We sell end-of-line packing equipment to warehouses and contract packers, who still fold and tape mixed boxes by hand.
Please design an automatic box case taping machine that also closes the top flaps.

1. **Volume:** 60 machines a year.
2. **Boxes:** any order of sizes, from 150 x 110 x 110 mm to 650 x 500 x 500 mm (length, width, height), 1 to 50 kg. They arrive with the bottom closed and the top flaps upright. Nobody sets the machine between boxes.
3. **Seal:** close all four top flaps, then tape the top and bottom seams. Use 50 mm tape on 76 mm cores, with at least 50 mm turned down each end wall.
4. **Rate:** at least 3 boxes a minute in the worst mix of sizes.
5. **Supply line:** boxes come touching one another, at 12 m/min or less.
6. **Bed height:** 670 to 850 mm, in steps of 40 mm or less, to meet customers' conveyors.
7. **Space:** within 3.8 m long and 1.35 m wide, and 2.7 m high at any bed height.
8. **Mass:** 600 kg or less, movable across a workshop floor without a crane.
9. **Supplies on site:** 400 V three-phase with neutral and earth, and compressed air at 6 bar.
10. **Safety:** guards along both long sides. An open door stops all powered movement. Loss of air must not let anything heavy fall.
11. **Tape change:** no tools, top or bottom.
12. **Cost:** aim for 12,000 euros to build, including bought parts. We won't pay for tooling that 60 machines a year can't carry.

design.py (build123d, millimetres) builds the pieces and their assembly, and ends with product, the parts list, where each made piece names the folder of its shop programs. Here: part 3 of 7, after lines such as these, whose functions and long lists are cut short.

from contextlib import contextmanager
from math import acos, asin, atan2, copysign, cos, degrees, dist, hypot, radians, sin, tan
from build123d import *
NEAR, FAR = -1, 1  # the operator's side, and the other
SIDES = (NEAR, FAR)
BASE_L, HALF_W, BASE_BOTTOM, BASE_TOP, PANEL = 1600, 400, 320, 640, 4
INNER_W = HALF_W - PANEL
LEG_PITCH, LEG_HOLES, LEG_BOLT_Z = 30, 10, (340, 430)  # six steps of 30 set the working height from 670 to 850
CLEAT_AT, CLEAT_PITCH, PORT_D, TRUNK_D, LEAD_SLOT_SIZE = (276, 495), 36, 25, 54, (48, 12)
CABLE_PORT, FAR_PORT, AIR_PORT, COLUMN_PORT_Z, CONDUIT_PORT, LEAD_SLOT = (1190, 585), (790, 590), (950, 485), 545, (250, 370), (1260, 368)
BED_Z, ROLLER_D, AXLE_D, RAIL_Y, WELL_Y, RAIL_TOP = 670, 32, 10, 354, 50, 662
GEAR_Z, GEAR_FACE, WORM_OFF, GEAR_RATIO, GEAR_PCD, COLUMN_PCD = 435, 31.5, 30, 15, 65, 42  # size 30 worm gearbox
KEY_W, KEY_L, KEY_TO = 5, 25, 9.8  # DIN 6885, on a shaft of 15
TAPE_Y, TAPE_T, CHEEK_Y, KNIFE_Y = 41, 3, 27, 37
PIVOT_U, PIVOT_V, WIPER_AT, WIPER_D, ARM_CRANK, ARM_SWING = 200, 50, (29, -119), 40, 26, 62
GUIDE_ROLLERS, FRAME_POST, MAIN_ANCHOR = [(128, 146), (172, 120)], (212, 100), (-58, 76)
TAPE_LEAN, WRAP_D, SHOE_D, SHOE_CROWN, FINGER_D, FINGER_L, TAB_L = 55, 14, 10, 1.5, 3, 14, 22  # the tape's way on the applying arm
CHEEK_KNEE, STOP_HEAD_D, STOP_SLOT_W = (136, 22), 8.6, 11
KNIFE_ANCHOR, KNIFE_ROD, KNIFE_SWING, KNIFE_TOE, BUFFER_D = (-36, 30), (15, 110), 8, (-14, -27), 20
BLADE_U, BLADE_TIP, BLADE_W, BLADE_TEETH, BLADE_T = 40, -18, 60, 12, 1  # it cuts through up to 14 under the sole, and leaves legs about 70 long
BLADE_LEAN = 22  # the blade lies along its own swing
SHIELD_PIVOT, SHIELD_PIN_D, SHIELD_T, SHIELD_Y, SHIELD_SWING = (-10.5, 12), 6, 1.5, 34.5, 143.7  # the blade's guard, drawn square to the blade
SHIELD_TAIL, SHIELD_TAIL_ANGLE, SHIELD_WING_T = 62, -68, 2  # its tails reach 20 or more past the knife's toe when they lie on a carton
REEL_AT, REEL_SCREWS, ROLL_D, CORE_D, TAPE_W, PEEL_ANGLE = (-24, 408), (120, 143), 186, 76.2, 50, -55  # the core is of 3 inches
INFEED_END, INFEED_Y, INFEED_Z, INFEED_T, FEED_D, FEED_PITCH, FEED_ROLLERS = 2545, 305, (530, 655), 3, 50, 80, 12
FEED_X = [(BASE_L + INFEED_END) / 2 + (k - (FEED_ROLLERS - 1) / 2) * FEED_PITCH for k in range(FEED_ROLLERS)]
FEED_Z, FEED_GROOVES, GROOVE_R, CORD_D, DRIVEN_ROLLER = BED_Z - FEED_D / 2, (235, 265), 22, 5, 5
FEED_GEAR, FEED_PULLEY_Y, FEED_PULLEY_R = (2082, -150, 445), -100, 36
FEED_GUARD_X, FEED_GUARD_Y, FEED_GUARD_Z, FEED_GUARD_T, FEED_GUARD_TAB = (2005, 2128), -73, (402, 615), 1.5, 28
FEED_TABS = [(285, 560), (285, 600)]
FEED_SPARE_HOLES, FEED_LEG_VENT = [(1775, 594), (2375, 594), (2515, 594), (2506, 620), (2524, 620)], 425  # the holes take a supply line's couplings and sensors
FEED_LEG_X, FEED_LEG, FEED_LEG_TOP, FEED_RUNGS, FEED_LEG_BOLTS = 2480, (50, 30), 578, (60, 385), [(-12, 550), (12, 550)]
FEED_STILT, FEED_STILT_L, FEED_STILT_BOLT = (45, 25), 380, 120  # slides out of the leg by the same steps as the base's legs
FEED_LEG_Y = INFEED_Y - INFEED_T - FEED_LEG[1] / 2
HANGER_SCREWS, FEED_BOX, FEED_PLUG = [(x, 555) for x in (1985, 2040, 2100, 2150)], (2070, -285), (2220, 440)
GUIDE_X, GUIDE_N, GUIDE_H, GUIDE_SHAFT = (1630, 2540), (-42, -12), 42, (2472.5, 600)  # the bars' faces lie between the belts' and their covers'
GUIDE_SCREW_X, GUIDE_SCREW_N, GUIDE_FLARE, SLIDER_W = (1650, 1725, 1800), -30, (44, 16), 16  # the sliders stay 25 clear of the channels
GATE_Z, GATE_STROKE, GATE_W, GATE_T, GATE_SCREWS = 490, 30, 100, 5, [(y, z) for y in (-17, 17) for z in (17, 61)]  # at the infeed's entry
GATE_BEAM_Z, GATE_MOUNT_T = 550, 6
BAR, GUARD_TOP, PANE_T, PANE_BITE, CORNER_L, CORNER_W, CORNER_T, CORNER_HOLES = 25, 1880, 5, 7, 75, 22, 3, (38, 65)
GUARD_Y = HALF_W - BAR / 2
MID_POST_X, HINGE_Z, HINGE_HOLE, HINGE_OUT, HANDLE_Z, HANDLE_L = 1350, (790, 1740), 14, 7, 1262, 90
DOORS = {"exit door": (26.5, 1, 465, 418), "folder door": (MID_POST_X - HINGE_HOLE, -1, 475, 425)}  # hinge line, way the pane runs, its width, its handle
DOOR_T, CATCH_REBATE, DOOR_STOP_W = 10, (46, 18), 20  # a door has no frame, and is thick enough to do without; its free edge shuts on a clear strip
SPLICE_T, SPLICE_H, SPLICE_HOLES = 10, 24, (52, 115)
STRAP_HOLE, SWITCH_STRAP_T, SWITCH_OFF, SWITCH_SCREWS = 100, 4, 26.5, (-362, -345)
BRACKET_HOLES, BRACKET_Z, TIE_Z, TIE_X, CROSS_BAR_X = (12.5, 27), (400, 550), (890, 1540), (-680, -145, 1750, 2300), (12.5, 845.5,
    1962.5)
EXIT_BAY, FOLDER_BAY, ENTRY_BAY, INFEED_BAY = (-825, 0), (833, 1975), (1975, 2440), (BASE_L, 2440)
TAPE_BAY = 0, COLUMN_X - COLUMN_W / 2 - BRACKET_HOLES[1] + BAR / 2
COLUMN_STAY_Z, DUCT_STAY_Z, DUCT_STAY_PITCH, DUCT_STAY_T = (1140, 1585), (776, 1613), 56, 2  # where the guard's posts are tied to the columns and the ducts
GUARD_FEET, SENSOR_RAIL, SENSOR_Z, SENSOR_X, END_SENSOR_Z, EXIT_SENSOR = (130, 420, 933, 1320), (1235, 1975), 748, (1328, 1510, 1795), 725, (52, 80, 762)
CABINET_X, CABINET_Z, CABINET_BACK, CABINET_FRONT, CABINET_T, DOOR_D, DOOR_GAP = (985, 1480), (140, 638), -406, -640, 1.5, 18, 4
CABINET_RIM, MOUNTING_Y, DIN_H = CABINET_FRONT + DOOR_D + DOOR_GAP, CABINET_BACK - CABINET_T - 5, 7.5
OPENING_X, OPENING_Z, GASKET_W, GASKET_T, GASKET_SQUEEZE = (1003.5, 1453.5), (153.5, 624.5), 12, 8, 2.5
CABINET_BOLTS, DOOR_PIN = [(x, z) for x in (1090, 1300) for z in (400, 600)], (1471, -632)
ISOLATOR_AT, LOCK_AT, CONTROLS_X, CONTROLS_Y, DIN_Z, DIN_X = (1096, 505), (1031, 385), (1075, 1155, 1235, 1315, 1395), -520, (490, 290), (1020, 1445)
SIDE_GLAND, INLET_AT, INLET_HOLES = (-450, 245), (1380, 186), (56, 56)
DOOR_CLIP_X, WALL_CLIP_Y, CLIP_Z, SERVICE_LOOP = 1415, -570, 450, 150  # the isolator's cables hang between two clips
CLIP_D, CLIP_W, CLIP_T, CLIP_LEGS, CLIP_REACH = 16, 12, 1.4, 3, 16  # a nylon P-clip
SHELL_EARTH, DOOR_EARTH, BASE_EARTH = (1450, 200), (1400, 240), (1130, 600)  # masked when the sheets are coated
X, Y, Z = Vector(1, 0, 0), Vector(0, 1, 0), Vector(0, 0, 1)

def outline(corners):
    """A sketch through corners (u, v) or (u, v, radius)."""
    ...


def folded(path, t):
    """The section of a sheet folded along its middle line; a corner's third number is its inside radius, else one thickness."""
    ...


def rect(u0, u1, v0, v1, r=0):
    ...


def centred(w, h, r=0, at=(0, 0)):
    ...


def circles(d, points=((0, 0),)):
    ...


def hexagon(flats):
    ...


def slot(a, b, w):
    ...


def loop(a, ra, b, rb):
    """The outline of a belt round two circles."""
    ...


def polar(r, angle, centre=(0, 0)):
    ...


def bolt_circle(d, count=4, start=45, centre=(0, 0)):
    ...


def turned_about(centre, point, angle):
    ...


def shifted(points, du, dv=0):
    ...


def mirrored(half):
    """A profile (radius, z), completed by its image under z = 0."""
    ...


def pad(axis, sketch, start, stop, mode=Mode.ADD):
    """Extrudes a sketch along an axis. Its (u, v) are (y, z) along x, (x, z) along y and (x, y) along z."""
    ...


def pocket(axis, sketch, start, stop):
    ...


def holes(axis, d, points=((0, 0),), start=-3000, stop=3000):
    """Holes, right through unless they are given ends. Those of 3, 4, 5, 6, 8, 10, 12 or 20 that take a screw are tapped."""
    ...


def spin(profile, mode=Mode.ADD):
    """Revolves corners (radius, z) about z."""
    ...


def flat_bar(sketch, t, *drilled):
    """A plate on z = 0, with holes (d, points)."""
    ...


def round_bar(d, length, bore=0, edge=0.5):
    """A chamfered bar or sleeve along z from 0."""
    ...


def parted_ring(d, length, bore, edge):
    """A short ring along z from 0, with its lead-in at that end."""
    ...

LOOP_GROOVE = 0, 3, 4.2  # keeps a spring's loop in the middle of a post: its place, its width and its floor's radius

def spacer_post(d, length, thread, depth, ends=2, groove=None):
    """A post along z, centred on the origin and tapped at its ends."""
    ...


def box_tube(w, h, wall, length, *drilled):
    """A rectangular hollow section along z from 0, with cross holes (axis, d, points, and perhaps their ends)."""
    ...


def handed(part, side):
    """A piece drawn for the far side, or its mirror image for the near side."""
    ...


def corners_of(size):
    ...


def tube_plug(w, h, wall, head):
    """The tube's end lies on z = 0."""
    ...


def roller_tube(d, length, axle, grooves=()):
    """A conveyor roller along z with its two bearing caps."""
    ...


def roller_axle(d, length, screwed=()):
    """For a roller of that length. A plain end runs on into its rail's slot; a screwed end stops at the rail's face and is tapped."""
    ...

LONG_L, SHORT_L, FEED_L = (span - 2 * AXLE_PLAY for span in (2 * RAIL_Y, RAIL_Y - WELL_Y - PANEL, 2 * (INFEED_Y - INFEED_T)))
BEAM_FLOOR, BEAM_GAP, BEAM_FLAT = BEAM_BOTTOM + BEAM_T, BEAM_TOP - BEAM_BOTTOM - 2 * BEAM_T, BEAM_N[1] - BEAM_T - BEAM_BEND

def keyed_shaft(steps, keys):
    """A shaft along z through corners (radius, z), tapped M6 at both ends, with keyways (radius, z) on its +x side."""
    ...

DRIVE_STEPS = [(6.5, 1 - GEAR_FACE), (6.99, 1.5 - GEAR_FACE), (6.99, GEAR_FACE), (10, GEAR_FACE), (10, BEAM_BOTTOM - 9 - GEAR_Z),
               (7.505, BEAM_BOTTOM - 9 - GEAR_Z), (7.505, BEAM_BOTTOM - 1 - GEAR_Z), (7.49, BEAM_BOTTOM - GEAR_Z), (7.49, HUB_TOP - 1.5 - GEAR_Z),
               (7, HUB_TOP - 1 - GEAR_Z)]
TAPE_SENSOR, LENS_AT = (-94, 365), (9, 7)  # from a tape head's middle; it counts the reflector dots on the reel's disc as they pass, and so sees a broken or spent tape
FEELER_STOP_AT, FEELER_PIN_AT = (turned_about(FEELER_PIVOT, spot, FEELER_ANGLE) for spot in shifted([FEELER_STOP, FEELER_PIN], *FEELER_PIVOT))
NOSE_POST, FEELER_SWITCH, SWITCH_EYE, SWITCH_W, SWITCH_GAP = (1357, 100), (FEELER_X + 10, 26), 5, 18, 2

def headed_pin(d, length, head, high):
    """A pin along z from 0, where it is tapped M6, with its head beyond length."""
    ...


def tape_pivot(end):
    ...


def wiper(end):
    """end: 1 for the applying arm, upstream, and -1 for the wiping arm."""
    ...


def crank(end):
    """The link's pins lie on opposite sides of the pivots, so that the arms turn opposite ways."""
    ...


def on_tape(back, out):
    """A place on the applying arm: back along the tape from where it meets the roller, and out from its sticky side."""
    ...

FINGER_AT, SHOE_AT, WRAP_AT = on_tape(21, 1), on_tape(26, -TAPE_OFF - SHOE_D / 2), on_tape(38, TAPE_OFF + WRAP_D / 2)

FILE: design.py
def make_link_sleeve():
    return round_bar(8, TAPE_T + 0.5, 5.1, 0)


def make_stop_sleeve():
    return round_bar(8, TAPE_Y - CHEEK_Y - TAPE_T, 5.1, 0)


def arm_hub(half_length):
    with BuildPart() as hub:
        end = half_length - 0.2
        half = [(6.05, end), (7.5, end), (8.03, end - 1), (8.03, CHEEK_Y), (9.5, CHEEK_Y)]
        spin(mirrored(half))
    return hub.part


def make_applying_hub():
    return arm_hub(KNIFE_Y)


def make_wiping_hub():
    return arm_hub(TAPE_Y)


def arm_cheek(end):
    pivot, roller = tape_pivot(end), wiper(end)
    elbow = lambda du, v, r: (end * (PIVOT_U - du), v, r)
    with BuildPart() as cheek:
        pad("y", outline([(pivot[0], pivot[1] + 12), elbow(76, 46, 45), elbow(76, -40, 50), (roller[0] - end * 8, roller[1] - 8),
                          (roller[0] + end * 8, roller[1] + 8), elbow(52, -30, 28), elbow(52, 28, 22), (pivot[0], pivot[1] - 12)]), 0, TAPE_T)
        pad("y", loop(pivot, 14, crank(end), 8), 0, TAPE_T)
        pad("y", circles(24, [roller]), 0, TAPE_T)
        holes("y", 16, [pivot])
        holes("y", 5.5, [roller, crank(end)])
        if end > 0:
            pad("y", loop(WRAP_AT, WRAP_D / 2, FINGER_AT, 4.5), 0, TAPE_T)
            pad("y", slot(CHEEK_KNEE, WRAP_AT, WRAP_D), 0, TAPE_T)
            pad("y", outline([WRAP_AT, FINGER_AT, on_tape(14, -12), elbow(60, -35, 0), CHEEK_KNEE]), 0, TAPE_T)
            holes("y", 6, [WRAP_AT])
            holes("y", 4, [SHOE_AT])
            holes("y", FINGER_D, [FINGER_AT])
    return cheek.part


def make_applying_cheek():
    return arm_cheek(1)


def make_wiping_cheek():
    return arm_cheek(-1)


def make_arm_link():
    with BuildPart() as link:
        pad("z", slot(crank(-1), crank(1), 16), 0, TAPE_T)
        holes("z", 10, [crank(-1), crank(1)])
    return link.part


def make_link_bush():
    return parted_ring(10.08, TAPE_T, 8.2, 0.3)


KNIFE_REST = KNIFE_ANCHOR[1] + BUFFER_D / 2
KNIFE_OUTLINE = [(*KNIFE_TOE, 1), (BLADE_U + 6, BLADE_TIP - 1.5, 30), (130, 4, 30), (PIVOT_U + 14, 34, 8), (PIVOT_U + 14, 64, 12), (60, 44, 25), (28, 122, 9), (4, 122, 9),
                 (4, KNIFE_REST + 16, 6), (KNIFE_ANCHOR[0] - 8, KNIFE_REST + 10, 3),
                 (KNIFE_ANCHOR[0] - 8, KNIFE_REST, 3), (KNIFE_TOE[0] + 4, KNIFE_REST, 4), (KNIFE_TOE[0] + 4, -12, 3)]


def make_knife_buffer():
    return round_bar(BUFFER_D, 8, 9.8, 0.5)


def make_knife_cheek():
    with BuildPart() as cheek:
        pad("z", outline(KNIFE_OUTLINE), 0, TAPE_T)
        holes("z", 12.3, [tape_pivot(1)])
        holes("z", 5.5, [KNIFE_ROD])
        holes("z", SHIELD_PIN_D, [turned_about((BLADE_U, BLADE_TIP), shifted([SHIELD_PIVOT], BLADE_U)[0], BLADE_LEAN)])
    return cheek.part


BLADE_SCREWS, BLADE_HOLDER_T = [(-20, 4), (20, 4)], 4


def make_blade_holder():
    with BuildPart() as holder:
        pad("z", outline([(-KNIFE_Y, -4), (KNIFE_Y, -4), (KNIFE_Y, 28), (-10, 28, 3), (-10, 12, 3), (-KNIFE_Y, 12)]), 0, BLADE_HOLDER_T)  # the guard's spring leans on its taller part
        holes("z", 4, BLADE_SCREWS)
    return holder.part


def make_blade():
    pitch = BLADE_W / BLADE_TEETH
    teeth = [(k * pitch / 2 - BLADE_W / 2, BLADE_TIP + 4 * (1 - k % 2)) for k in range(2 * BLADE_TEETH + 1)]
    with BuildPart() as blade:
        pad("z", outline(teeth + [(BLADE_W / 2, 10, 2), (-BLADE_W / 2, 10, 2)]), 0, BLADE_T)
        holes("z", 4.5, BLADE_SCREWS)
        pocket("x", outline([(BLADE_TIP, 0), (BLADE_TIP + 2 * BLADE_T / tan(radians(BLADE_BEVEL)), 2 * BLADE_T), (BLADE_TIP, 2 * BLADE_T)]), -BLADE_W, BLADE_W)
    return blade.part


BLADE_BEVEL = 12


def make_blade_guard():
    """Its spring holds it against the holder's back, with its lip round the teeth. Only a carton under its wings folds it away."""
    back, lip = -BLADE_HOLDER_T - SHIELD_T / 2, BLADE_TIP - 2 - SHIELD_T / 2
    with BuildPart() as guard:
        pad("y", folded([(back, 1), (back, lip), (4, lip)], SHIELD_T), -SHIELD_Y, SHIELD_Y)
    return guard.part


def make_blade_guard_wing():
    """Closes the guard's end. Its tail rides on the carton, beside the tape, until the knife has fallen."""
    (n, z), tip = SHIELD_PIVOT, polar(SHIELD_TAIL + 16, SHIELD_TAIL_ANGLE, SHIELD_PIVOT)
    with BuildPart() as wing:
        pad("z", outline([(n + 6, z + 6, 5.5), (n - 7, z + 6, 5.5), (-6.5, BLADE_TIP - 5, 8), (*tip, 3), (3, -5, 2), (n + 6, -5, 0.5)]), 0, SHIELD_WING_T)
        holes("z", SHIELD_PIN_D + 0.4, [SHIELD_PIVOT])
    return wing.part


def make_blade_guard_pin():
    return round_bar(SHIELD_PIN_D, 2 * (KNIFE_Y + TAPE_T), 0, 0.6)


# Its legs lie on the guard's back and on the holder's; it turns the guard with 60 to 140 N mm. The coils are drawn as a tube
SHIELD_WIRE, SHIELD_COIL_D, SHIELD_COIL_L = 1.2, 8.8, 30
SHIELD_LEG_TIPS = [Vector(-BLADE_HOLDER_T - behind - SHIELD_WIRE / 2, end * (SHIELD_COIL_L / 2 - 1), SHIELD_PIVOT[1] + end * 14) for behind, end in ((SHIELD_T, -1), (0, 1))]


def make_blade_guard_spring():
    with BuildPart() as spring:
        pad("y", circles(SHIELD_COIL_D + SHIELD_WIRE + 0.1, [SHIELD_PIVOT]), -SHIELD_COIL_L / 2, SHIELD_COIL_L / 2)
        holes("y", SHIELD_COIL_D - SHIELD_WIRE - 0.1, [SHIELD_PIVOT])
        for tip in SHIELD_LEG_TIPS:
            root = Vector(SHIELD_PIVOT[0] + SHIELD_COIL_D / 2, tip.Y, SHIELD_PIVOT[1])
            with BuildSketch(Plane(root, z_dir=tip - root)):
                Circle(SHIELD_WIRE / 2)
            extrude(amount=(tip - root).length)
    return spring.part


# A spring's lengths are taken inside its loops, which go round the far sides of two grooved posts. It is drawn between the posts, without its loops
SPRING_POST_D, LOOP_SEAT = 10, 2 * LOOP_GROOVE[2]
SPRING_LOOPS = SPRING_POST_D + LOOP_SEAT
MAIN_SPRING = dict(wire=2, outer=16, coils=35, free=96, fitted=dist(crank(-1), MAIN_ANCHOR) + LOOP_SEAT)  # pulls with 70 to 115 N
KNIFE_SPRING = dict(wire=1.6, outer=14, coils=38, free=84, fitted=dist(KNIFE_ANCHOR, KNIFE_ROD) + LOOP_SEAT)  # 18 to 42 N
FEELER_SPRING = dict(wire=1.6, outer=14, coils=28, free=68, fitted=dist(FEELER_PIN_AT, NOSE_POST) + LOOP_SEAT)  # 14 to 40 N


def spring_body(spring):
    return round_bar(spring["outer"], spring["fitted"] - SPRING_LOOPS, spring["outer"] - 2 * spring["wire"], 0)


def make_main_spring():
    return spring_body(MAIN_SPRING)


def make_knife_spring():
    return spring_body(KNIFE_SPRING)


def make_feeler_spring():
    return spring_body(FEELER_SPRING)


REEL_ARM_T, DISC_T, HUB_HALF, HUB_SCREWS = 6, 1.5, 27, bolt_circle(52, 3, 90)


def make_reel_arm():
    with BuildPart() as arm:
        pad("z", rect(-21, 21, REEL_SCREWS[0] - 12, REEL_AT[1] + 21, 6), 0, REEL_ARM_T)
        holes("z", 6, [(0, v) for v in REEL_SCREWS])
        holes("z", 6.6, [(0, REEL_AT[1])])
    return arm.part


def make_reel_disc():
    with BuildPart() as disc:
        pad("z", circles(ROLL_D), 0, DISC_T)
        holes("z", 12.5)
        holes("z", 4.5, HUB_SCREWS)
        holes("z", 22, bolt_circle(130, 8))
    return disc.part


def make_reel_spindle():
    return headed_pin(11.9, TAPE_Y - REEL_ARM_T + HUB_HALF - 7, 22, 6)


def make_brake_washer():
    return round_bar(32, TAPE_Y - REEL_ARM_T - HUB_HALF - DISC_T, 12.5, 0)


def make_tape_roll():
    return round_bar(ROLL_D, TAPE_W, CORE_D, 0)


HUB_NECK_D, HUB_NECK_L = 60, 28  # the core spring's fingers stand round the neck, and the roll runs true on the rest
CORE_SPRING_T, CORE_SPRING_W, CORE_SPRING_R, CORE_SPRING_FREE = 0.6, 12, 2.5, 7


def make_core_spring():
    """A star that lies between hub and disc. The core slides up the tips of its three fingers, and presses each down by 2, with 25 N."""
    low, root, r = CORE_SPRING_T / 2, HUB_NECK_D / 2 + 3.5, CORE_SPRING_R
    with BuildPart() as finger:
        pad("y", folded([(HUB_NECK_D / 4, low), (root, low, r), (root, 7, r), (CORE_D / 2 - 0.1, 20, r), (root, HUB_NECK_L - 2)], CORE_SPRING_T), -CORE_SPRING_W / 2, CORE_SPRING_W / 2)
    with BuildPart() as spring:
        pad("z", circles(HUB_NECK_D), 0, CORE_SPRING_T)
        with PolarLocations(0, 3, 30):
            add(finger.part)
        holes("z", 12.5)
        holes("z", 4.5, HUB_SCREWS)
    return spring.part


REEL_DOTS = bolt_circle(2 * dist(REEL_AT, shifted([TAPE_SENSOR], *LENS_AT)[0]), 4, 22.5)


def make_reflector_dot():
    return round_bar(20, 0.5, 0, 0)


def make_reel_hub():
    """z = 0 lies against the disc."""
    length, r = 2 * HUB_HALF, CORE_D / 2 - 0.3
    with BuildPart() as hub:
        spin([(6.05, CORE_SPRING_T), (HUB_NECK_D / 2, CORE_SPRING_T), (HUB_NECK_D / 2, HUB_NECK_L), (r - 0.5, HUB_NECK_L), (r, HUB_NECK_L + 0.5), (r, length - 3), (r - 3, length),
              (28, length), (25, length - 3), (13, length - 3), (13, length - 8), (6.05, length - 8)])
        holes("z", 4, HUB_SCREWS, 0, 12)
    return hub.part


# ---------------------------------------------------------------- infeed

FEED_TIE_X = INFEED_END - INFEED_T

def infeed_channel(side):
    t, y = INFEED_T, INFEED_Y - INFEED_T / 2
    with BuildPart() as channel:
        pad("x", folded([(y, INFEED_Z[1]), (y, INFEED_Z[0] + t / 2), (INFEED_Y + 25, INFEED_Z[0] + t / 2)], t), BASE_L + 9, FEED_TIE_X - 9)
        pad("z", folded([(BASE_L + t / 2, INFEED_Y - 34), (BASE_L + t / 2, y), (FEED_TIE_X - t / 2, y), (FEED_TIE_X - t / 2, INFEED_Y - 34)], t),
            FEED_TABS[0][1] - 15, FEED_TABS[1][1] + 15)
        holes("x", 9, FEED_TABS)
        holes("y", 9, shifted(FEED_LEG_BOLTS, FEED_LEG_X))
        holes("y", 6.6, [(x, FEED_Z) for x in FEED_X] + [GUIDE_SHAFT] + FEED_SPARE_HOLES + HANGER_SCREWS * (side == NEAR))
    return handed(channel.part, side)


def make_near_infeed_channel():
    return infeed_channel(NEAR)


def make_far_infeed_channel():
    return infeed_channel(FAR)


def make_infeed_tie():
    low, top, gap = FEED_TABS[0][1] - 15, FEED_TABS[1][1] + 15, GATE_W / 2 + 5
    with BuildPart() as tie:
        pad("z", rect(-INFEED_Y, INFEED_Y, low, top, 3), 0, INFEED_T)
        pad("z", outline([(-gap - 70, low), (-gap - 30, low - 27, 20), (gap + 30, low - 27, 20), (gap + 70, low)]), 0, INFEED_T)
        pocket("z", rect(-gap, gap, low + 5, top + 10, 5), 0, INFEED_T)  # it dips under the gate
        holes("z", 9, [(side * y, z) for side in SIDES for y, z in FEED_TABS])
    return tie.part


FEED_FOOT, RUNG = 8, 30


def make_infeed_leg():
    return box_tube(*FEED_LEG, 2, FEED_LEG_TOP - FEED_FOOT, ("y", 9, shifted(FEED_LEG_BOLTS, 0, -FEED_FOOT), 0, FEED_LEG[1]),
                    ("x", 9, [(0, FEED_STILT_BOLT - FEED_FOOT)]), ("y", 14, [(0, FEED_LEG_VENT - FEED_FOOT)], -FEED_LEG[1], 0))


def make_infeed_stilt():
    return box_tube(*FEED_STILT, 2, FEED_STILT_L, ("x", 9, [(0, FEED_STILT_BOLT - FEED_FOOT + k * LEG_PITCH) for k in range(7)]))


def make_infeed_rung():
    return box_tube(RUNG, RUNG, 2, 2 * FEED_LEG_Y - FEED_LEG[1], ("y", 6, [(0, 40)], -RUNG, 0))


def make_infeed_leg_plug():
    return tube_plug(*FEED_LEG, 2, FEED_FOOT)


def make_infeed_foot():
    return tube_plug(*FEED_STILT, 2, FEED_FOOT)


def make_infeed_nut_plate():
    with BuildPart() as plate:
        pad("z", centred(42, 20, 2), 0, 8)
        holes("z", 8, shifted(FEED_LEG_BOLTS, 0, -FEED_LEG_BOLTS[0][1]))
    return plate.part


def make_infeed_roller():
    return roller_tube(FEED_D, FEED_L, 12, FEED_GROOVES)


def make_infeed_roller_axle():
    return roller_axle(12, FEED_L, SIDES)


def make_driven_roller():
    return roller_tube(FEED_D, FEED_L, 12, (FEED_PULLEY_Y, *FEED_GROOVES))


def make_driven_roller_axle():
    return roller_axle(12, FEED_L, SIDES)


def make_gate_roller():  # the last two are linked in the middle, where the guide sliders don't come
    return roller_tube(FEED_D, FEED_L, 12, (0, *FEED_GROOVES))


def make_gate_roller_axle():
    return roller_axle(12, FEED_L, SIDES)


def round_belt(b, ra, rb):
    """A round belt in the xz plane, on a wheel at the origin and one at b."""
    path = loop((0, 0), ra, b, rb).moved(Plane.XZ.location).wire()
    with BuildPart() as belt:
        with BuildSketch(Plane(path @ 0, z_dir=path % 0)):
            Circle(CORD_D / 2)
        sweep(path=path)
    return belt.part


def make_roller_belt():
    return round_belt((FEED_PITCH, 0), GROOVE_R, GROOVE_R)


def make_infeed_drive_belt():
    return round_belt((FEED_X[DRIVEN_ROLLER] - FEED_GEAR[0], FEED_Z - FEED_GEAR[2]), FEED_PULLEY_R, GROOVE_R)


FEED_HUB, FEED_GROOVE_Z = (36, 67), FEED_PULLEY_Y - FEED_GEAR[1]
FEED_KEYS = [(7, 5), (7.5, FEED_GROOVE_Z + 1)]


def make_infeed_shaft():
    return keyed_shaft([*DRIVE_STEPS[:4], (10, FEED_HUB[0]), (7.5, FEED_HUB[0]), (7.5, FEED_HUB[1] - 1.5), (7, FEED_HUB[1] - 1)], FEED_KEYS)


def make_infeed_pulley():
    rim, floor, z = FEED_PULLEY_R + 3, FEED_PULLEY_R - CORD_D / 2, FEED_GROOVE_Z
    low, top = FEED_HUB
    with BuildPart() as pulley:
        spin([(8, low), (rim - 1, low), (rim, low + 1), (rim, z - 3), (floor, z - 3), (floor, z + 3), (rim, z + 3), (rim, top - 1), (rim - 1, top),
              (7.51, top), (7.51, low + 0.5)])
        pocket("z", rect(0, KEY_TO, -KEY_W / 2, KEY_W / 2), low, top)
    return pulley.part


HANGER_Y, HANGER_Z = FEED_GEAR[1] - GEAR_FACE - PANEL, INFEED_Z[0] - PANEL
FEED_BOX_SCREWS, FEED_PLUG_SCREWS = [(-50, 15), (50, 15)], [(0, -24), (0, 24)]
FEED_GUARD_SCREWS = [(x + end * 17, z) for x, end in zip(FEED_GUARD_X, SIDES) for z in (425, 505)]


def make_motor_hanger():
    y, z, x = INFEED_T - INFEED_Y + PANEL / 2, HANGER_Z + PANEL / 2, FEED_GEAR[0]
    with BuildPart() as hanger:
        pad("x", folded([(y, 570), (y, z), (HANGER_Y + PANEL / 2, z), (HANGER_Y + PANEL / 2, 330)], PANEL), HANGER_SCREWS[0][0] - 15, FEED_PLUG[0] + 40)
        pocket("y", rect(0, x + 68, 300, FEED_GEAR[2] - 43, 4), -HALF_W, 0)
        holes("y", 6.6, HANGER_SCREWS)
        holes("y", 28, [(x, FEED_GEAR[2])])
        holes("y", 6.6, bolt_circle(GEAR_PCD, centre=(x, FEED_GEAR[2])))
        holes("y", 5.5, shifted(FEED_PLUG_SCREWS, *FEED_PLUG))
        holes("y", 24, [FEED_PLUG])
        holes("y", 4, FEED_GUARD_SCREWS)
        holes("z", 5.5, shifted(FEED_BOX_SCREWS, *FEED_BOX))
    return hanger.part


def make_infeed_belt_guard():
    """Closes round the pulley and its belt up to the rollers; its floor ends at the gearbox."""
    t, (left, right), (low, high) = FEED_GUARD_T, FEED_GUARD_X, FEED_GUARD_Z
    seat = HANGER_Y + PANEL + t / 2
    with BuildPart() as guard:
        pad("z", folded([(left - FEED_GUARD_TAB, seat), (left, seat), (left, FEED_GUARD_Y), (right, FEED_GUARD_Y), (right, seat),
                         (right + FEED_GUARD_TAB, seat)], t), low + 6, high)
        pad("x", folded([(FEED_GUARD_Y, low + 6), (FEED_GUARD_Y, low + t / 2), (FEED_GEAR[1] + GEAR_FACE + 2, low + t / 2)], t), left + 5, right - 5)
        holes("y", 4.5, FEED_GUARD_SCREWS)
    return guard.part


def make_infeed_terminal_box():
    with BuildPart() as box:
        pad("y", rect(-75, 75, -152, 0, 3), -34, 40)
        pad("y", rect(-77, 77, -154, 0, 2), -42, -34)  # lid
        pocket("y", rect(-73, 73, -150, -11, 2), -36, 38)
        pad("y", rect(-55, 55, -95, -60), -12, 38)  # terminals
        holes("z", 5, FEED_BOX_SCREWS, -10, 0)
        holes("z", 18, [(-45, 0), (45, 0)], -160, -140)
    return box.part


def make_infeed_plug():
    with BuildPart() as plug:
        pad("y", centred(44, 70, 4), -24, 0)
        pad("y", centred(40, 60, 8), -72, -24)
        pad("y", rect(-26, 26, 8, 16, 2), -40, -12)  # locking lever
        pad("z", circles(22, [(0, -52)]), -52, -28)
        holes("y", 5, FEED_PLUG_SCREWS, -10, 0)
    return plug.part


def make_guide_shaft():
    return spacer_post(12, 2 * (INFEED_Y - INFEED_T), 6, 16)


GUIDE_Z = BEAM_FLOOR


def make_guide_slider():
    top = GUIDE_Z - GUIDE_SHAFT[1]
    with BuildPart() as slider:
        pad("z", centred(20, SLIDER_W), -12, top)
        holes("y", 12.3)
        holes("z", 6, start=top - 16, stop=top)
    return slider.part


def guide_bar(side):
    seats = [(x, GUIDE_SCREW_N) for x in (*GUIDE_SCREW_X, GUIDE_SHAFT[0])]
    web, knee = GUIDE_N[0] + 1, GUIDE_X[1] - GUIDE_FLARE[0]
    with BuildPart() as bar:
        pad("x", folded([(GUIDE_N[1], 1), (web, 1), (web, GUIDE_H - 1), (GUIDE_N[1], GUIDE_H - 1)], 2), GUIDE_X[0], knee - 6)
        pad("z", folded([(knee - 6, web), (knee, web), (GUIDE_X[1] - 0.5, web + GUIDE_FLARE[1])], 2), 5, GUIDE_H - 5)  # lead-in
        holes("z", 6.6, seats, 0, 2)
        holes("z", 12, seats, GUIDE_H - 2, GUIDE_H)  # for the screws and their driver
    return handed(bar.part, side)


def make_near_guide_bar():
    return guide_bar(NEAR)


def make_far_guide_bar():
    return guide_bar(FAR)


# ---------------------------------------------------------------- gate

GATE_BODY, GATE_PLATE = (42, 93, 44 + GATE_STROKE), (48 + GATE_STROKE, 58 + GATE_STROKE)
GATE_REACH, GATE_GUIDES, GATE_HOLES = 30, [(0, -32), (0, 32)], corners_of((22, 76))  # the reach from the cylinder's axis to the blade's face
GATE_X = INFEED_END - GATE_REACH


def make_gate_cylinder():
    w, d, h = GATE_BODY
    with BuildPart() as body:
        pad("z", centred(w, d, 2), 0, h)
        holes("z", 25, start=10, stop=20 + GATE_STROKE)
        holes("z", 12.1, start=20, stop=h)
        holes("z", 16.1, GATE_GUIDES)
        holes("x", 6, GATE_SCREWS, 9, w / 2)
    return body.part


def make_gate_cylinder_plate():
    with BuildPart() as plate:
        pad("z", centred(GATE_BODY[0] - 4, GATE_BODY[1] - 2, 2), *GATE_PLATE)
        pad("z", circles(16, GATE_GUIDES), 1, GATE_PLATE[0])
        pad("z", circles(12), 20, GATE_PLATE[0])
        pad("z", circles(24.8), 10, 20)
        holes("z", 6, GATE_HOLES, *GATE_PLATE)
    return plate.part


def make_gate_blade():
    x = GATE_T / 2 - GATE_REACH
    with BuildPart() as blade:
        pad("y", folded([(GATE_BODY[0] / 2 - 2, GATE_T / 2), (x, GATE_T / 2, 6.5), (x, BED_Z - 2 - GATE_Z - GATE_PLATE[1])], GATE_T), -GATE_W / 2, GATE_W / 2)
        holes("z", 6.6, GATE_HOLES)
    return blade.part


def make_gate_beam():
    """The mount's upper screws are reached through it."""
    length = 2 * FEED_LEG_Y - FEED_LEG[1]
    return box_tube(*FEED_LEG[::-1], 2, length, ("x", 12, [(GATE_Z + z - GATE_BEAM_Z, length / 2 + y) for y, z in GATE_SCREWS[1::2]]))


def make_gate_mount():
    with BuildPart() as mount:
        pad("z", rect(-30, 30, 5, GATE_BEAM_Z + FEED_LEG[0] / 2 - 6 - GATE_Z, 3), 0, GATE_MOUNT_T)
        holes("z", 6.6, GATE_SCREWS)
    return mount.part


# ---------------------------------------------------------------- guard


def guard_bar(length, across=(), upright=(), clear=()):
    """A length of the 25 x 25 slotted profile along z, tapped M5 through its core along y (across) and x (upright)."""
    half = BAR / 2
    groove = [(half + 1, 2.7), (half - 2, 2.7), (half - 2, 7.4), (half - 3.5, 7.4), (5, 3.4)]
    with BuildPart() as bar:
        pad("z", centred(BAR, BAR, 1.5), 0, length)
        for k in range(4):
            pocket("z", outline([turned_about((0, 0), p, 90 * k) for p in groove + [(u, -v) for u, v in groove[::-1]]]), 0, length)
        for axis, d, spots in (("y", 5, across), ("x", 5, upright), ("y", 5.3, clear)):
            if spots:
                holes(axis, d, [(0, z) for z in spots])
    return bar.part


def guard_post(z0, z1, inset=0, across=()):
    """inset: how far the frame's corners lie beyond its ends."""
    corners = [z0 - inset + h for h in CORNER_HOLES] + [z1 + inset - h for h in CORNER_HOLES]
    return guard_bar(z1 - z0, [z - z0 for z in (*corners, *across)])


def guard_rail(bay, across=(), upright=()):
    start = bay[0] + BAR
    corners = [bay[0] + h for h in CORNER_HOLES] + [bay[1] - h for h in CORNER_HOLES]
    return guard_bar(bay[1] - bay[0] - 2 * BAR, [x - start for x in (*corners, *across, *(x for x in TIE_X if bay[0] < x < bay[1]))],
                     [x - start for x in upright])


HINGE_SCREW_Z = [z + k * HINGE_HOLE for z in HINGE_Z for k in SIDES]
CATCH_X = [line + way * handle for line, way, _, handle in DOORS.values()]
STRAP_X = [line - way * SWITCH_OFF for line, way, _, _ in DOORS.values()] + [ENTRY_BAY[0]]


def make_guard_post():
    stays = {*HINGE_SCREW_Z, SENSOR_Z, *COLUMN_STAY_Z, *[z + dz for z in DUCT_STAY_Z for _, dz in DUCT_STAY_SCREWS]}
    return guard_post(BASE_TOP, GUARD_TOP, 0, [*sorted(stays), *TIE_Z, END_SENSOR_Z, GUARD_TOP - BAR - BRACKET_HOLES[1]])


def make_short_guard_post():
    return guard_post(BASE_BOTTOM, BASE_TOP, 0, BRACKET_Z)


def make_middle_guard_post():
    return guard_post(BASE_TOP + BAR, GUARD_TOP - BAR, BAR, [*HINGE_SCREW_Z, SENSOR_Z])


def make_exit_rail():
    return guard_rail(EXIT_BAY, [EXIT_BAY[1] - h for h in SPLICE_HOLES], [STRAP_X[0] - STRAP_HOLE])


def make_tape_bay_rail():
    return guard_rail(TAPE_BAY, SPLICE_HOLES, [*GUARD_FEET[:2], CATCH_X[0], STRAP_X[0] + STRAP_HOLE])


def make_folder_bay_rail():
    return guard_rail(FOLDER_BAY, [MID_POST_X + k * h for k in SIDES for h in CORNER_HOLES] + [FOLDER_BAY[1] - h for h in SPLICE_HOLES],
                      [*GUARD_FEET[2:], CATCH_X[1], STRAP_X[1] - STRAP_HOLE, STRAP_X[1] + STRAP_HOLE, STRAP_X[2] - STRAP_HOLE])


def make_entry_rail():
    return guard_rail(ENTRY_BAY, [ENTRY_BAY[0] + h for h in SPLICE_HOLES], [STRAP_X[2] + STRAP_HOLE])


def make_infeed_rail():
    return guard_rail(INFEED_BAY)


CROSS_BAR_L, SENSOR_RAIL_SCREWS = 2 * (HALF_W - BAR), (MID_POST_X, SENSOR_RAIL[1] - BAR / 2)


def cross_bar(length):
    return guard_bar(length, upright=[BRACKET_HOLES[0], length - BRACKET_HOLES[0]])


def make_cross_bar():
    return cross_bar(CROSS_BAR_L)


def make_end_cross_bar():
    return cross_bar(CROSS_BAR_L - 2 * SPLICE_T)


def make_sensor_rail():
    return guard_bar(SENSOR_RAIL[1] - SENSOR_RAIL[0], (), [x - SENSOR_RAIL[0] for x in SENSOR_X], [x - SENSOR_RAIL[0] for x in SENSOR_RAIL_SCREWS])


# Corner plates are drawn from the crossing of the two profiles' middle lines.
PLATE_HALF, PLATE_REACH = CORNER_W / 2, CORNER_L - BAR / 2
PLATE_HOLES = [h - BAR / 2 for h in CORNER_HOLES]
CORNER_SCREWS = [(h, 0) for h in PLATE_HOLES] + [(0, h) for h in PLATE_HOLES]
TEE_SCREWS = [(k * h, 0) for k in SIDES for h in CORNER_HOLES] + [(0, h) for h in PLATE_HOLES]


def make_corner_plate():
    with BuildPart() as plate:
        pad("z", outline([(u, v, 2) for u, v in [(-PLATE_HALF, -PLATE_HALF), (PLATE_REACH, -PLATE_HALF), (PLATE_REACH, PLATE_HALF), (PLATE_HALF, PLATE_HALF),
                                                 (PLATE_HALF, PLATE_REACH), (-PLATE_HALF, PLATE_REACH)]]), 0, CORNER_T)
        holes("z", 5.5, CORNER_SCREWS)
    return plate.part


def make_tee_plate():
    with BuildPart() as plate:
        pad("z", outline([(u, v, 2) for u, v in [(-CORNER_L, -PLATE_HALF), (CORNER_L, -PLATE_HALF), (CORNER_L, PLATE_HALF), (PLATE_HALF, PLATE_HALF),
                                                 (PLATE_HALF, PLATE_REACH), (-PLATE_HALF, PLATE_REACH), (-PLATE_HALF, PLATE_HALF), (-CORNER_L, PLATE_HALF)]]),
                                                 0, CORNER_T)
        holes("z", 5.5, TEE_SCREWS)
    return plate.part


TIE_SCREWS, STRAP_SCREWS = [(k * BAR / 2, 0) for k in SIDES], [(k * STRAP_HOLE, 0) for k in SIDES]


def make_tie_plate():
    with BuildPart() as plate:
        pad("z", centred(2 * BAR - 2, CORNER_W, 2), 0, CORNER_T)
        holes("z", 5.5, TIE_SCREWS)
    return plate.part


# Splices are drawn from the joint between two bays, on the rails' middle line.
SPLICE_SCREWS, SPLICE_REACH = [(k * h, 0) for k in SIDES for h in SPLICE_HOLES], SPLICE_HOLES[1] + PLATE_HALF
SPLICE_POST_SCREWS = shifted(TIE_SCREWS, 0, -BAR / 2 - BRACKET_HOLES[1])


def make_bottom_splice():
    return flat_bar(centred(2 * SPLICE_REACH, SPLICE_H, 3), SPLICE_T, (5.5, SPLICE_SCREWS))


def make_top_splice():
    """Its tab is screwed to both posts, and seats a cross bar's bracket."""
    half = [(SPLICE_REACH, SPLICE_H / 2, 3), (SPLICE_REACH, -SPLICE_H / 2, 3), (BAR, -SPLICE_H / 2, 3), (BAR, SPLICE_POST_SCREWS[0][1] - PLATE_HALF - 1, 3)]
    return flat_bar(outline(half + [(-u, v, r) for u, v, r in half[::-1]]), SPLICE_T, (5.5, SPLICE_SCREWS + SPLICE_POST_SCREWS))


def make_top_strap():
    with BuildPart() as strap:
        pad("z", centred(2 * STRAP_HOLE + 20, CORNER_W, 2), 0, CORNER_T)
        holes("z", 5.5, STRAP_SCREWS)
    return strap.part


def make_switch_strap():
    with BuildPart() as strap:
        pad("z", centred(2 * STRAP_HOLE + 20, CORNER_W, 2), 0, SWITCH_STRAP_T)
        pad("z", rect(SWITCH_OFF - 14, SWITCH_OFF + 14, 0, GUARD_Y + SWITCH_SCREWS[1] + 10, 2), 0, SWITCH_STRAP_T)
        holes("z", 5.5, STRAP_SCREWS)
        holes("z", 4, [(SWITCH_OFF, GUARD_Y + y) for y in SWITCH_SCREWS])
    return strap.part


def make_angle_bracket():
    with BuildPart() as bracket:
        pad("y", outline([(0, 0), (26, 0), (26, 4), (4, 38), (0, 38)]), -11, 11)
        pocket("y", rect(4, 40, 4, 40), -8.5, 8.5)
        holes("z", 5.5, [(BRACKET_HOLES[0], 0)], 0, 4)
        holes("x", 5.5, [(0, BRACKET_HOLES[1])], 0, 4)
    return bracket.part


DUCT_STAY_SCREWS = [(BAR / 2, k * DUCT_STAY_PITCH / 2) for k in SIDES]


def make_duct_stay():
    """Is welded to the duct, on x = 0, and holds a post, on y = 0."""
    t, half = DUCT_STAY_T, DUCT_STAY_PITCH / 2 + 10
    with BuildPart() as stay:
        pad("z", folded([(BAR - 1, t / 2), (t / 2, t / 2), (t / 2, BAR + 2)], t), -half, half)
        holes("y", 5.5, DUCT_STAY_SCREWS)
    return stay.part


def pane(bay, z0, z1):
    """A fixed pane for the opening inside these outer edges; it reaches into the profiles' slots."""
    margin = 2 * (BAR - PANE_BITE)
    return flat_bar(centred(bay[1] - bay[0] - margin, z1 - z0 - margin, 2), PANE_T)


FOLDER_PANES = (FOLDER_BAY[0], MID_POST_X + BAR / 2), (MID_POST_X - BAR / 2, FOLDER_BAY[1])


def make_exit_pane():
    return pane(EXIT_BAY, BASE_TOP, GUARD_TOP)


def make_lower_exit_pane():
    return pane(EXIT_BAY, BASE_BOTTOM, BASE_TOP)


def make_tape_bay_pane():
    return pane(TAPE_BAY, BASE_TOP, GUARD_TOP)


def make_plough_pane():
    return pane(FOLDER_PANES[0], BASE_TOP, GUARD_TOP)


def make_kicker_pane():
    return pane(FOLDER_PANES[1], BASE_TOP, GUARD_TOP)


def make_entry_pane():
    return pane(ENTRY_BAY, BASE_TOP, GUARD_TOP)


def make_infeed_pane():
    return pane(INFEED_BAY, BASE_BOTTOM, BASE_TOP)


DOOR_Z = BASE_TOP + BAR + 3, GUARD_TOP - BAR - 3
HANDLE_SCREW_Z = [HANDLE_Z + k * HANDLE_L / 2 for k in SIDES]


def door_pane(way, width, handle):
    """Drawn from its hinge line, as seen from inside. The catches stand in rebates of its inner face."""
    with BuildPart() as door:
        pad("z", rect(-way * 1.5, -way * width, *DOOR_Z, 4), 0, DOOR_T)
        holes("z", 5.5, [(-way * HINGE_HOLE, z) for z in HINGE_SCREW_Z] + [(-way * handle, z) for z in HANDLE_SCREW_Z])
        for z in DOOR_Z:
            pocket("z", centred(CATCH_REBATE[0], 2 * CATCH_REBATE[1], 4, (-way * handle, z)), PANE_T, DOOR_T)
    return door.part


SLOT_DEPTH = 7.5


def make_door_stop():
    """Is bonded into the slot of the post that a door shuts against."""
    return flat_bar(rect(-SLOT_DEPTH, DOOR_STOP_W, *DOOR_Z, 2), PANE_T)


def make_exit_door():
    return door_pane(*DOORS["exit door"][1:])


def make_folder_door():
    return door_pane(*DOORS["folder door"][1:])


def hinge_leaf(way):
    """The pin is z, and the leaves lie on y = HINGE_OUT."""
    with BuildPart() as leaf:
        pad("y", rect(way * 6, way * 27, -23, 23, 2), HINGE_OUT - 4, HINGE_OUT)
        for z0, z1 in [(-23, -8.2), (8.2, 23)] if way > 0 else [(-8, 8)]:
            pad("z", circles(11), z0, z1)
            pad("z", outline([(0, 0), (way * 9, HINGE_OUT - 4), (way * 9, HINGE_OUT - 1), (0, 5)]), z0, z1)
        if way > 0:
            pad("z", circles(5), -9, 9)
            for end in SIDES:
                pocket("z", hexagon(5), end * 14, end * 23)  # takes the switch's spindle
        else:
            holes("z", 5.1)
        holes("y", 5.5, [(way * HINGE_HOLE, k * HINGE_HOLE) for k in SIDES])
    return leaf.part


def make_fixed_hinge_leaf():
    return hinge_leaf(-1)


def make_moving_hinge_leaf():
    return hinge_leaf(1)


def make_door_handle():
    with BuildPart() as handle:
        pad("x", folded([(0, -HANDLE_L / 2), (-32, -HANDLE_L / 2, 8), (-32, HANDLE_L / 2, 8), (0, HANDLE_L / 2)], 12), -8, 8)
        holes("y", 5, [(0, k * HANDLE_L / 2) for k in SIDES], -12, 0)
    return handle.part


def make_door_catch():
    with BuildPart() as catch:
        pad("z", rect(-20, 20, -5.5, 5.5, 2), 0, 16)
        holes("z", 5.5)
    return catch.part


def make_door_strike():
    with BuildPart() as strike:
        pad("z", centred(30, 11, 1), 0, 2)
    return strike.part


SWITCH_Z = GUARD_TOP + SWITCH_STRAP_T


def make_hinge_switch():
    """Its spindle's axis is z."""
    with BuildPart() as switch:
        pad("y", rect(-15, 15, 0, 30, 3), -10, 76)
        holes("z", 6.1, start=0, stop=22)
        for d, floor in ((4.5, 0), (8, 21)):
            holes("z", d, [(0, HALF_W + HINGE_OUT + y) for y in SWITCH_SCREWS], floor, 30)
    return switch.part


def make_hinge_switch_head():
    return round_bar(26, 12, 0, 2)


def make_hinge_switch_spindle():
    with BuildPart() as spindle:
        pad("z", hexagon(5), 0, 10)
        pad("z", circles(6), 10, SWITCH_Z + 21 - HINGE_Z[1] - 14)
    return spindle.part


def make_rail_photocell():
    with BuildPart() as cell:
        pad("z", rect(-9, 22, -11, 11, 2), 0, 3)
        pad("z", rect(8, 22, -11, 11, 2), 3, 36)
        holes("y", 9, [(15, 24)], 10, 11)  # lens
        holes("z", 5.5)
    return cell.part


def make_wall_photocell():
    with BuildPart() as cell:
        pad("y", rect(-16, 16, -8, 14, 2), -17, 0)
        holes("y", 7, [LENS_AT], -17, -16)  # lens
        holes("y", 5.5)
    return cell.part


def make_rail_reflector():
    with BuildPart() as reflector:
        pad("z", rect(-30, 30, -12, 12, 2), 0, 3)
        pad("y", rect(-30, 30, 0, 52, 2), 6, 12)
        holes("y", 12, [(-22, 27)], 6, 8)
        holes("z", 5.5)
    return reflector.part


def make_wall_reflector():
    with BuildPart() as reflector:
        pad("z", rect(-48, 8, -24, 24, 2), 0, 4)
        holes("z", 5.5)
    return reflector.part


EXIT_SCREWS = [(x, BASE_TOP + BAR / 2) for x in SPLICE_HOLES]  # the bottom splice's screws hold the exit sensor's plates too


def exit_sensor_plate(left, right, top, spot):
    """An upright on a foot that lies behind the rail."""
    with BuildPart() as plate:
        pad("z", rect(SPLICE_HOLES[0] - 9, SPLICE_REACH, BASE_TOP + 2, BASE_TOP + BAR - 1, 2), 0, CORNER_T)
        pad("z", rect(left, right, BASE_TOP + 2, top, 2), 0, CORNER_T)
        holes("z", 5.5, [*EXIT_SCREWS, spot])
    return plate.part


def make_reflector_plate():
    return exit_sensor_plate(EXIT_SENSOR[0] - 9, EXIT_SENSOR[0] + 50, EXIT_SENSOR[2] + 26, EXIT_SENSOR[::2])


def make_photocell_post():
    return exit_sensor_plate(EXIT_SENSOR[1] - 10, EXIT_SENSOR[1] + 10, EXIT_SENSOR[2] + 10, EXIT_SENSOR[1:])


# ---------------------------------------------------------------- cabinet and air

CABINET_PLAN = [(CABINET_X[0], CABINET_RIM, 1), (CABINET_X[1], CABINET_RIM, 1), (CABINET_X[1], CABINET_BACK, 3), (CABINET_X[0], CABINET_BACK, 3)]
CONTROLS = [(x, CONTROLS_Y) for x in CONTROLS_X]
DIN_SCREWS = [(x, z) for x in (DIN_X[0] + 10, DIN_X[1] - 10) for z in DIN_Z]


def make_cabinet_shell():
    t = CABINET_T
    left, right, back = CABINET_X[0] + t / 2, CABINET_X[1] - t / 2, CABINET_BACK - t / 2
    with BuildPart() as shell:
        pad("z", folded([(left, CABINET_RIM), (left, back), (right, back), (right, CABINET_RIM)], t), CABINET_Z[0] + t, CABINET_Z[1] - t)
        holes("y", 9, CABINET_BOLTS)
        holes("y", TRUNK_D + 2, [CABLE_PORT])
        holes("x", 20.4, [SIDE_GLAND], 0, CABINET_X[0] + 5)
        holes("y", 6.6, [SHELL_EARTH])
        holes("y", 48, [INLET_AT])
        holes("y", 5.5, shifted(corners_of(INLET_HOLES), *INLET_AT))
    return shell.part


def make_cabinet_top():
    with BuildPart() as top:
        pad("z", outline(CABINET_PLAN), 0, CABINET_T)
        holes("z", 22.5, CONTROLS)
    return top.part


def make_cabinet_floor():
    with BuildPart() as floor:
        pad("z", outline(CABINET_PLAN), 0, CABINET_T)
    return floor.part


def make_cabinet_frame():
    t = CABINET_T
    with BuildPart() as frame:
        pad("y", rect(CABINET_X[0] + t, CABINET_X[1] - t, CABINET_Z[0] + t, CABINET_Z[1] - t), CABINET_RIM, CABINET_RIM + t)
        pocket("y", rect(*OPENING_X, *OPENING_Z, 3), CABINET_RIM, CABINET_RIM + t)
    return frame.part


COLLAR_EDGE = CABINET_FRONT + CABINET_T + GASKET_T - GASKET_SQUEEZE
COLLAR_W = CABINET_RIM - COLLAR_EDGE
(COLLAR_LEFT, COLLAR_RIGHT), (COLLAR_LOW, COLLAR_TOP) = ((low - CABINET_T / 2, high + CABINET_T / 2) for low, high in (OPENING_X, OPENING_Z))
COLLAR_PATH = [(1230, COLLAR_LOW), (COLLAR_RIGHT, COLLAR_LOW), (COLLAR_RIGHT, COLLAR_TOP), (COLLAR_LEFT, COLLAR_TOP), (COLLAR_LEFT, COLLAR_LOW),
               (1229, COLLAR_LOW)]  # its ends are welded together


def make_cabinet_collar():
    with BuildPart() as collar:
        pad("y", folded([(*corner, 3) for corner in COLLAR_PATH], CABINET_T), COLLAR_EDGE, CABINET_RIM)
    return collar.part


def make_door_gasket():
    inside, half = CABINET_FRONT + CABINET_T, GASKET_W / 2
    with BuildPart() as gasket:
        pad("y", rect(COLLAR_LEFT - half, COLLAR_RIGHT + half, COLLAR_LOW - half, COLLAR_TOP + half, 2), inside, inside + GASKET_T)
        pocket("y", rect(COLLAR_LEFT + half, COLLAR_RIGHT - half, COLLAR_LOW + half, COLLAR_TOP - half), inside, inside + GASKET_T)
    return gasket.part


def weld_stud(d):
    with BuildPart() as stud:
        spin([(0, 0), (d / 2 + 0.75, 0), (d / 2 + 0.75, 1), (d / 2, 1), (d / 2, 11.4), (d / 2 - 0.6, 12), (0, 12)])
    return stud.part


def make_earth_stud():
    return weld_stud(6)


def make_clip_stud():
    return weld_stud(5)


def make_cable_clip():
    """Drawn closed; its cables run along y."""
    r, b = CLIP_D / 2 + CLIP_T / 2, 1 + CLIP_T / 2  # to the middle of the band: the loop, and the upper leg's bend
    middle, upper, end = r + CLIP_T / 2, CLIP_LEGS - CLIP_T / 2, CLIP_REACH + CLIP_W / 2
    fall = degrees(asin((middle - upper - b) / (r + b)))
    knee = (r + b) * cos(radians(fall))
    with BuildPart() as clip:
        with BuildLine(Plane.XZ) as path:
            Line((end, CLIP_T / 2), (0, CLIP_T / 2))
            CenterArc((0, middle), r, -90, -270 - fall)
            CenterArc((knee, upper + b), b, 180 - fall, 90 + fall)
            Line((knee, upper), (end, upper))
        with BuildSketch(Plane(origin=(end, 0, CLIP_T / 2), x_dir=Y, z_dir=-X)):
            Rectangle(CLIP_W, CLIP_T)
        sweep(path=path.line)
        holes("z", 5.3, [(CLIP_REACH, 0)])
        fillet(clip.edges().filter_by(Axis.Z).group_by(Axis.X)[-1], 0.4 * CLIP_W)
    return clip.part


# Each clip's place on its stud's flange: under its cables, the way it looks out, and the way to its stud
CLIP_SEATS = [(Vector(DOOR_CLIP_X, CABINET_FRONT + CABINET_T + 1, CLIP_Z), Y, -X), (Vector(CABINET_X[1] - CABINET_T - 1, WALL_CLIP_Y, CLIP_Z), -X, Y)]


def make_earth_tag():
    with BuildPart() as tag:
        pad("z", loop((0, 0), 6, (16, 0), 2.5), 0, 0.8)
        holes("z", 6.4)
    return tag.part


EARTH_SEATS = [Vector(x, y, z) for (x, z), y in ((SHELL_EARTH, CABINET_BACK - CABINET_T), (DOOR_EARTH, CABINET_FRONT + CABINET_T + 1), (BASE_EARTH, -INNER_W))]
DOOR_LUG_T = 4


def make_door_lug():
    with BuildPart() as lug:
        pad("z", outline([(-4.5, -4.5, 4.4), (4.5, -4.5, 4.4), (4.5, CABINET_RIM - DOOR_PIN[1]), (-9, CABINET_RIM - DOOR_PIN[1]), (-4.5, 4, 3)]), 0, DOOR_LUG_T)
        holes("z", 4)
    return lug.part


def make_control_plate():
    with BuildPart() as plate:
        pad("z", rect(CONTROLS_X[0] - 40, CONTROLS_X[-1] + 40, CONTROLS_Y - 60, CONTROLS_Y + 60, 4), 0, 1)
        holes("z", 22.5, CONTROLS)
    return plate.part


def make_cabinet_spacer():
    with BuildPart() as spacer:
        pad("z", circles(30), 0, -HALF_W - CABINET_BACK)
        holes("z", 9)
    return spacer.part


def make_mounting_plate():
    with BuildPart() as plate:
        pad("z", rect(DIN_X[0] - 12, DIN_X[1] + 5, CABINET_Z[0] + 90, CABINET_Z[1] - 18, 4), 0, CABINET_BACK - CABINET_T - MOUNTING_Y)
        holes("z", 9, CABINET_BOLTS)
        holes("z", TRUNK_D, [CABLE_PORT])
        holes("z", 4, DIN_SCREWS)
    return plate.part


DOOR_EDGES = CABINET_Z[0] - 0.3, CABINET_Z[1] + 0.3

def make_cabinet_door():
    t = CABINET_T
    front, rim = CABINET_FRONT + t / 2, CABINET_FRONT + DOOR_D
    low, top, left, right = DOOR_EDGES[0] + t / 2, DOOR_EDGES[1] - t / 2, CABINET_X[0] + t / 2, CABINET_X[1] - t / 2
    with BuildPart() as door:
        pad("x", folded([(rim, low), (front, low), (front, top), (rim, top)], t), left + 3, right - 3)
        pad("z", folded([(left, rim), (left, front), (right, front), (right, rim)], t), low + 6, top - 6)
        holes("z", 4.3, [DOOR_PIN])
        holes("y", 22.5, [ISOLATOR_AT])
        holes("y", 19.3, [LOCK_AT])
    return door.part


def make_door_pin():
    with BuildPart() as pin:
        spin([(0, 1.8), (2, 1.8), (3.5, 0), (2, 0), (2, -7.5), (1.5, -8), (0, -8)])
    return pin.part


def panel_part(profile):
    """A round control that goes into its panel from the front; the panel's face is z = 0."""
    with BuildPart() as part:
        spin(profile)
    return part.part


def make_lock_barrel():
    return panel_part([(4.1, 4), (10, 4), (13, 0), (9.5, 0), (9.5, -18), (8, -18), (8, -23.4), (4.1, -23.4)])


def make_lock_cam():
    grip = CABINET_FRONT - CABINET_RIM - CABINET_T - 0.1
    with BuildPart() as cam:
        pad("z", circles(8), grip, 3)
        middle = grip - 1.25
        pad("x", folded([(-13, middle - 4), (-5, middle), (5, middle), (13, middle - 4)], 2.5), -40, 8)  # its bent edges draw the door onto the gasket
        pocket("z", centred(2, 6), 0, 3)
    return cam.part


def make_mains_inlet():
    """Its flange lies on z = 0."""
    with BuildPart() as inlet:
        pad("z", centred(72, 72, 8), 0, 5)
        spin([(0, -22), (23, -22), (23, 5), (28, 5), (28, 62), (25, 62), (25, 25), (0, 25)])
        pad("z", circles(5, bolt_circle(26.5, 5, 90)), 25, 58)
        holes("z", 5.5, corners_of(INLET_HOLES))
    return inlet.part


def make_isolator_plate():
    with BuildPart() as plate:
        pad("z", centred(68, 68, 5), 0, 8)
        pad("z", circles(22), -20, 0)
        holes("z", 8.1)
    return plate.part
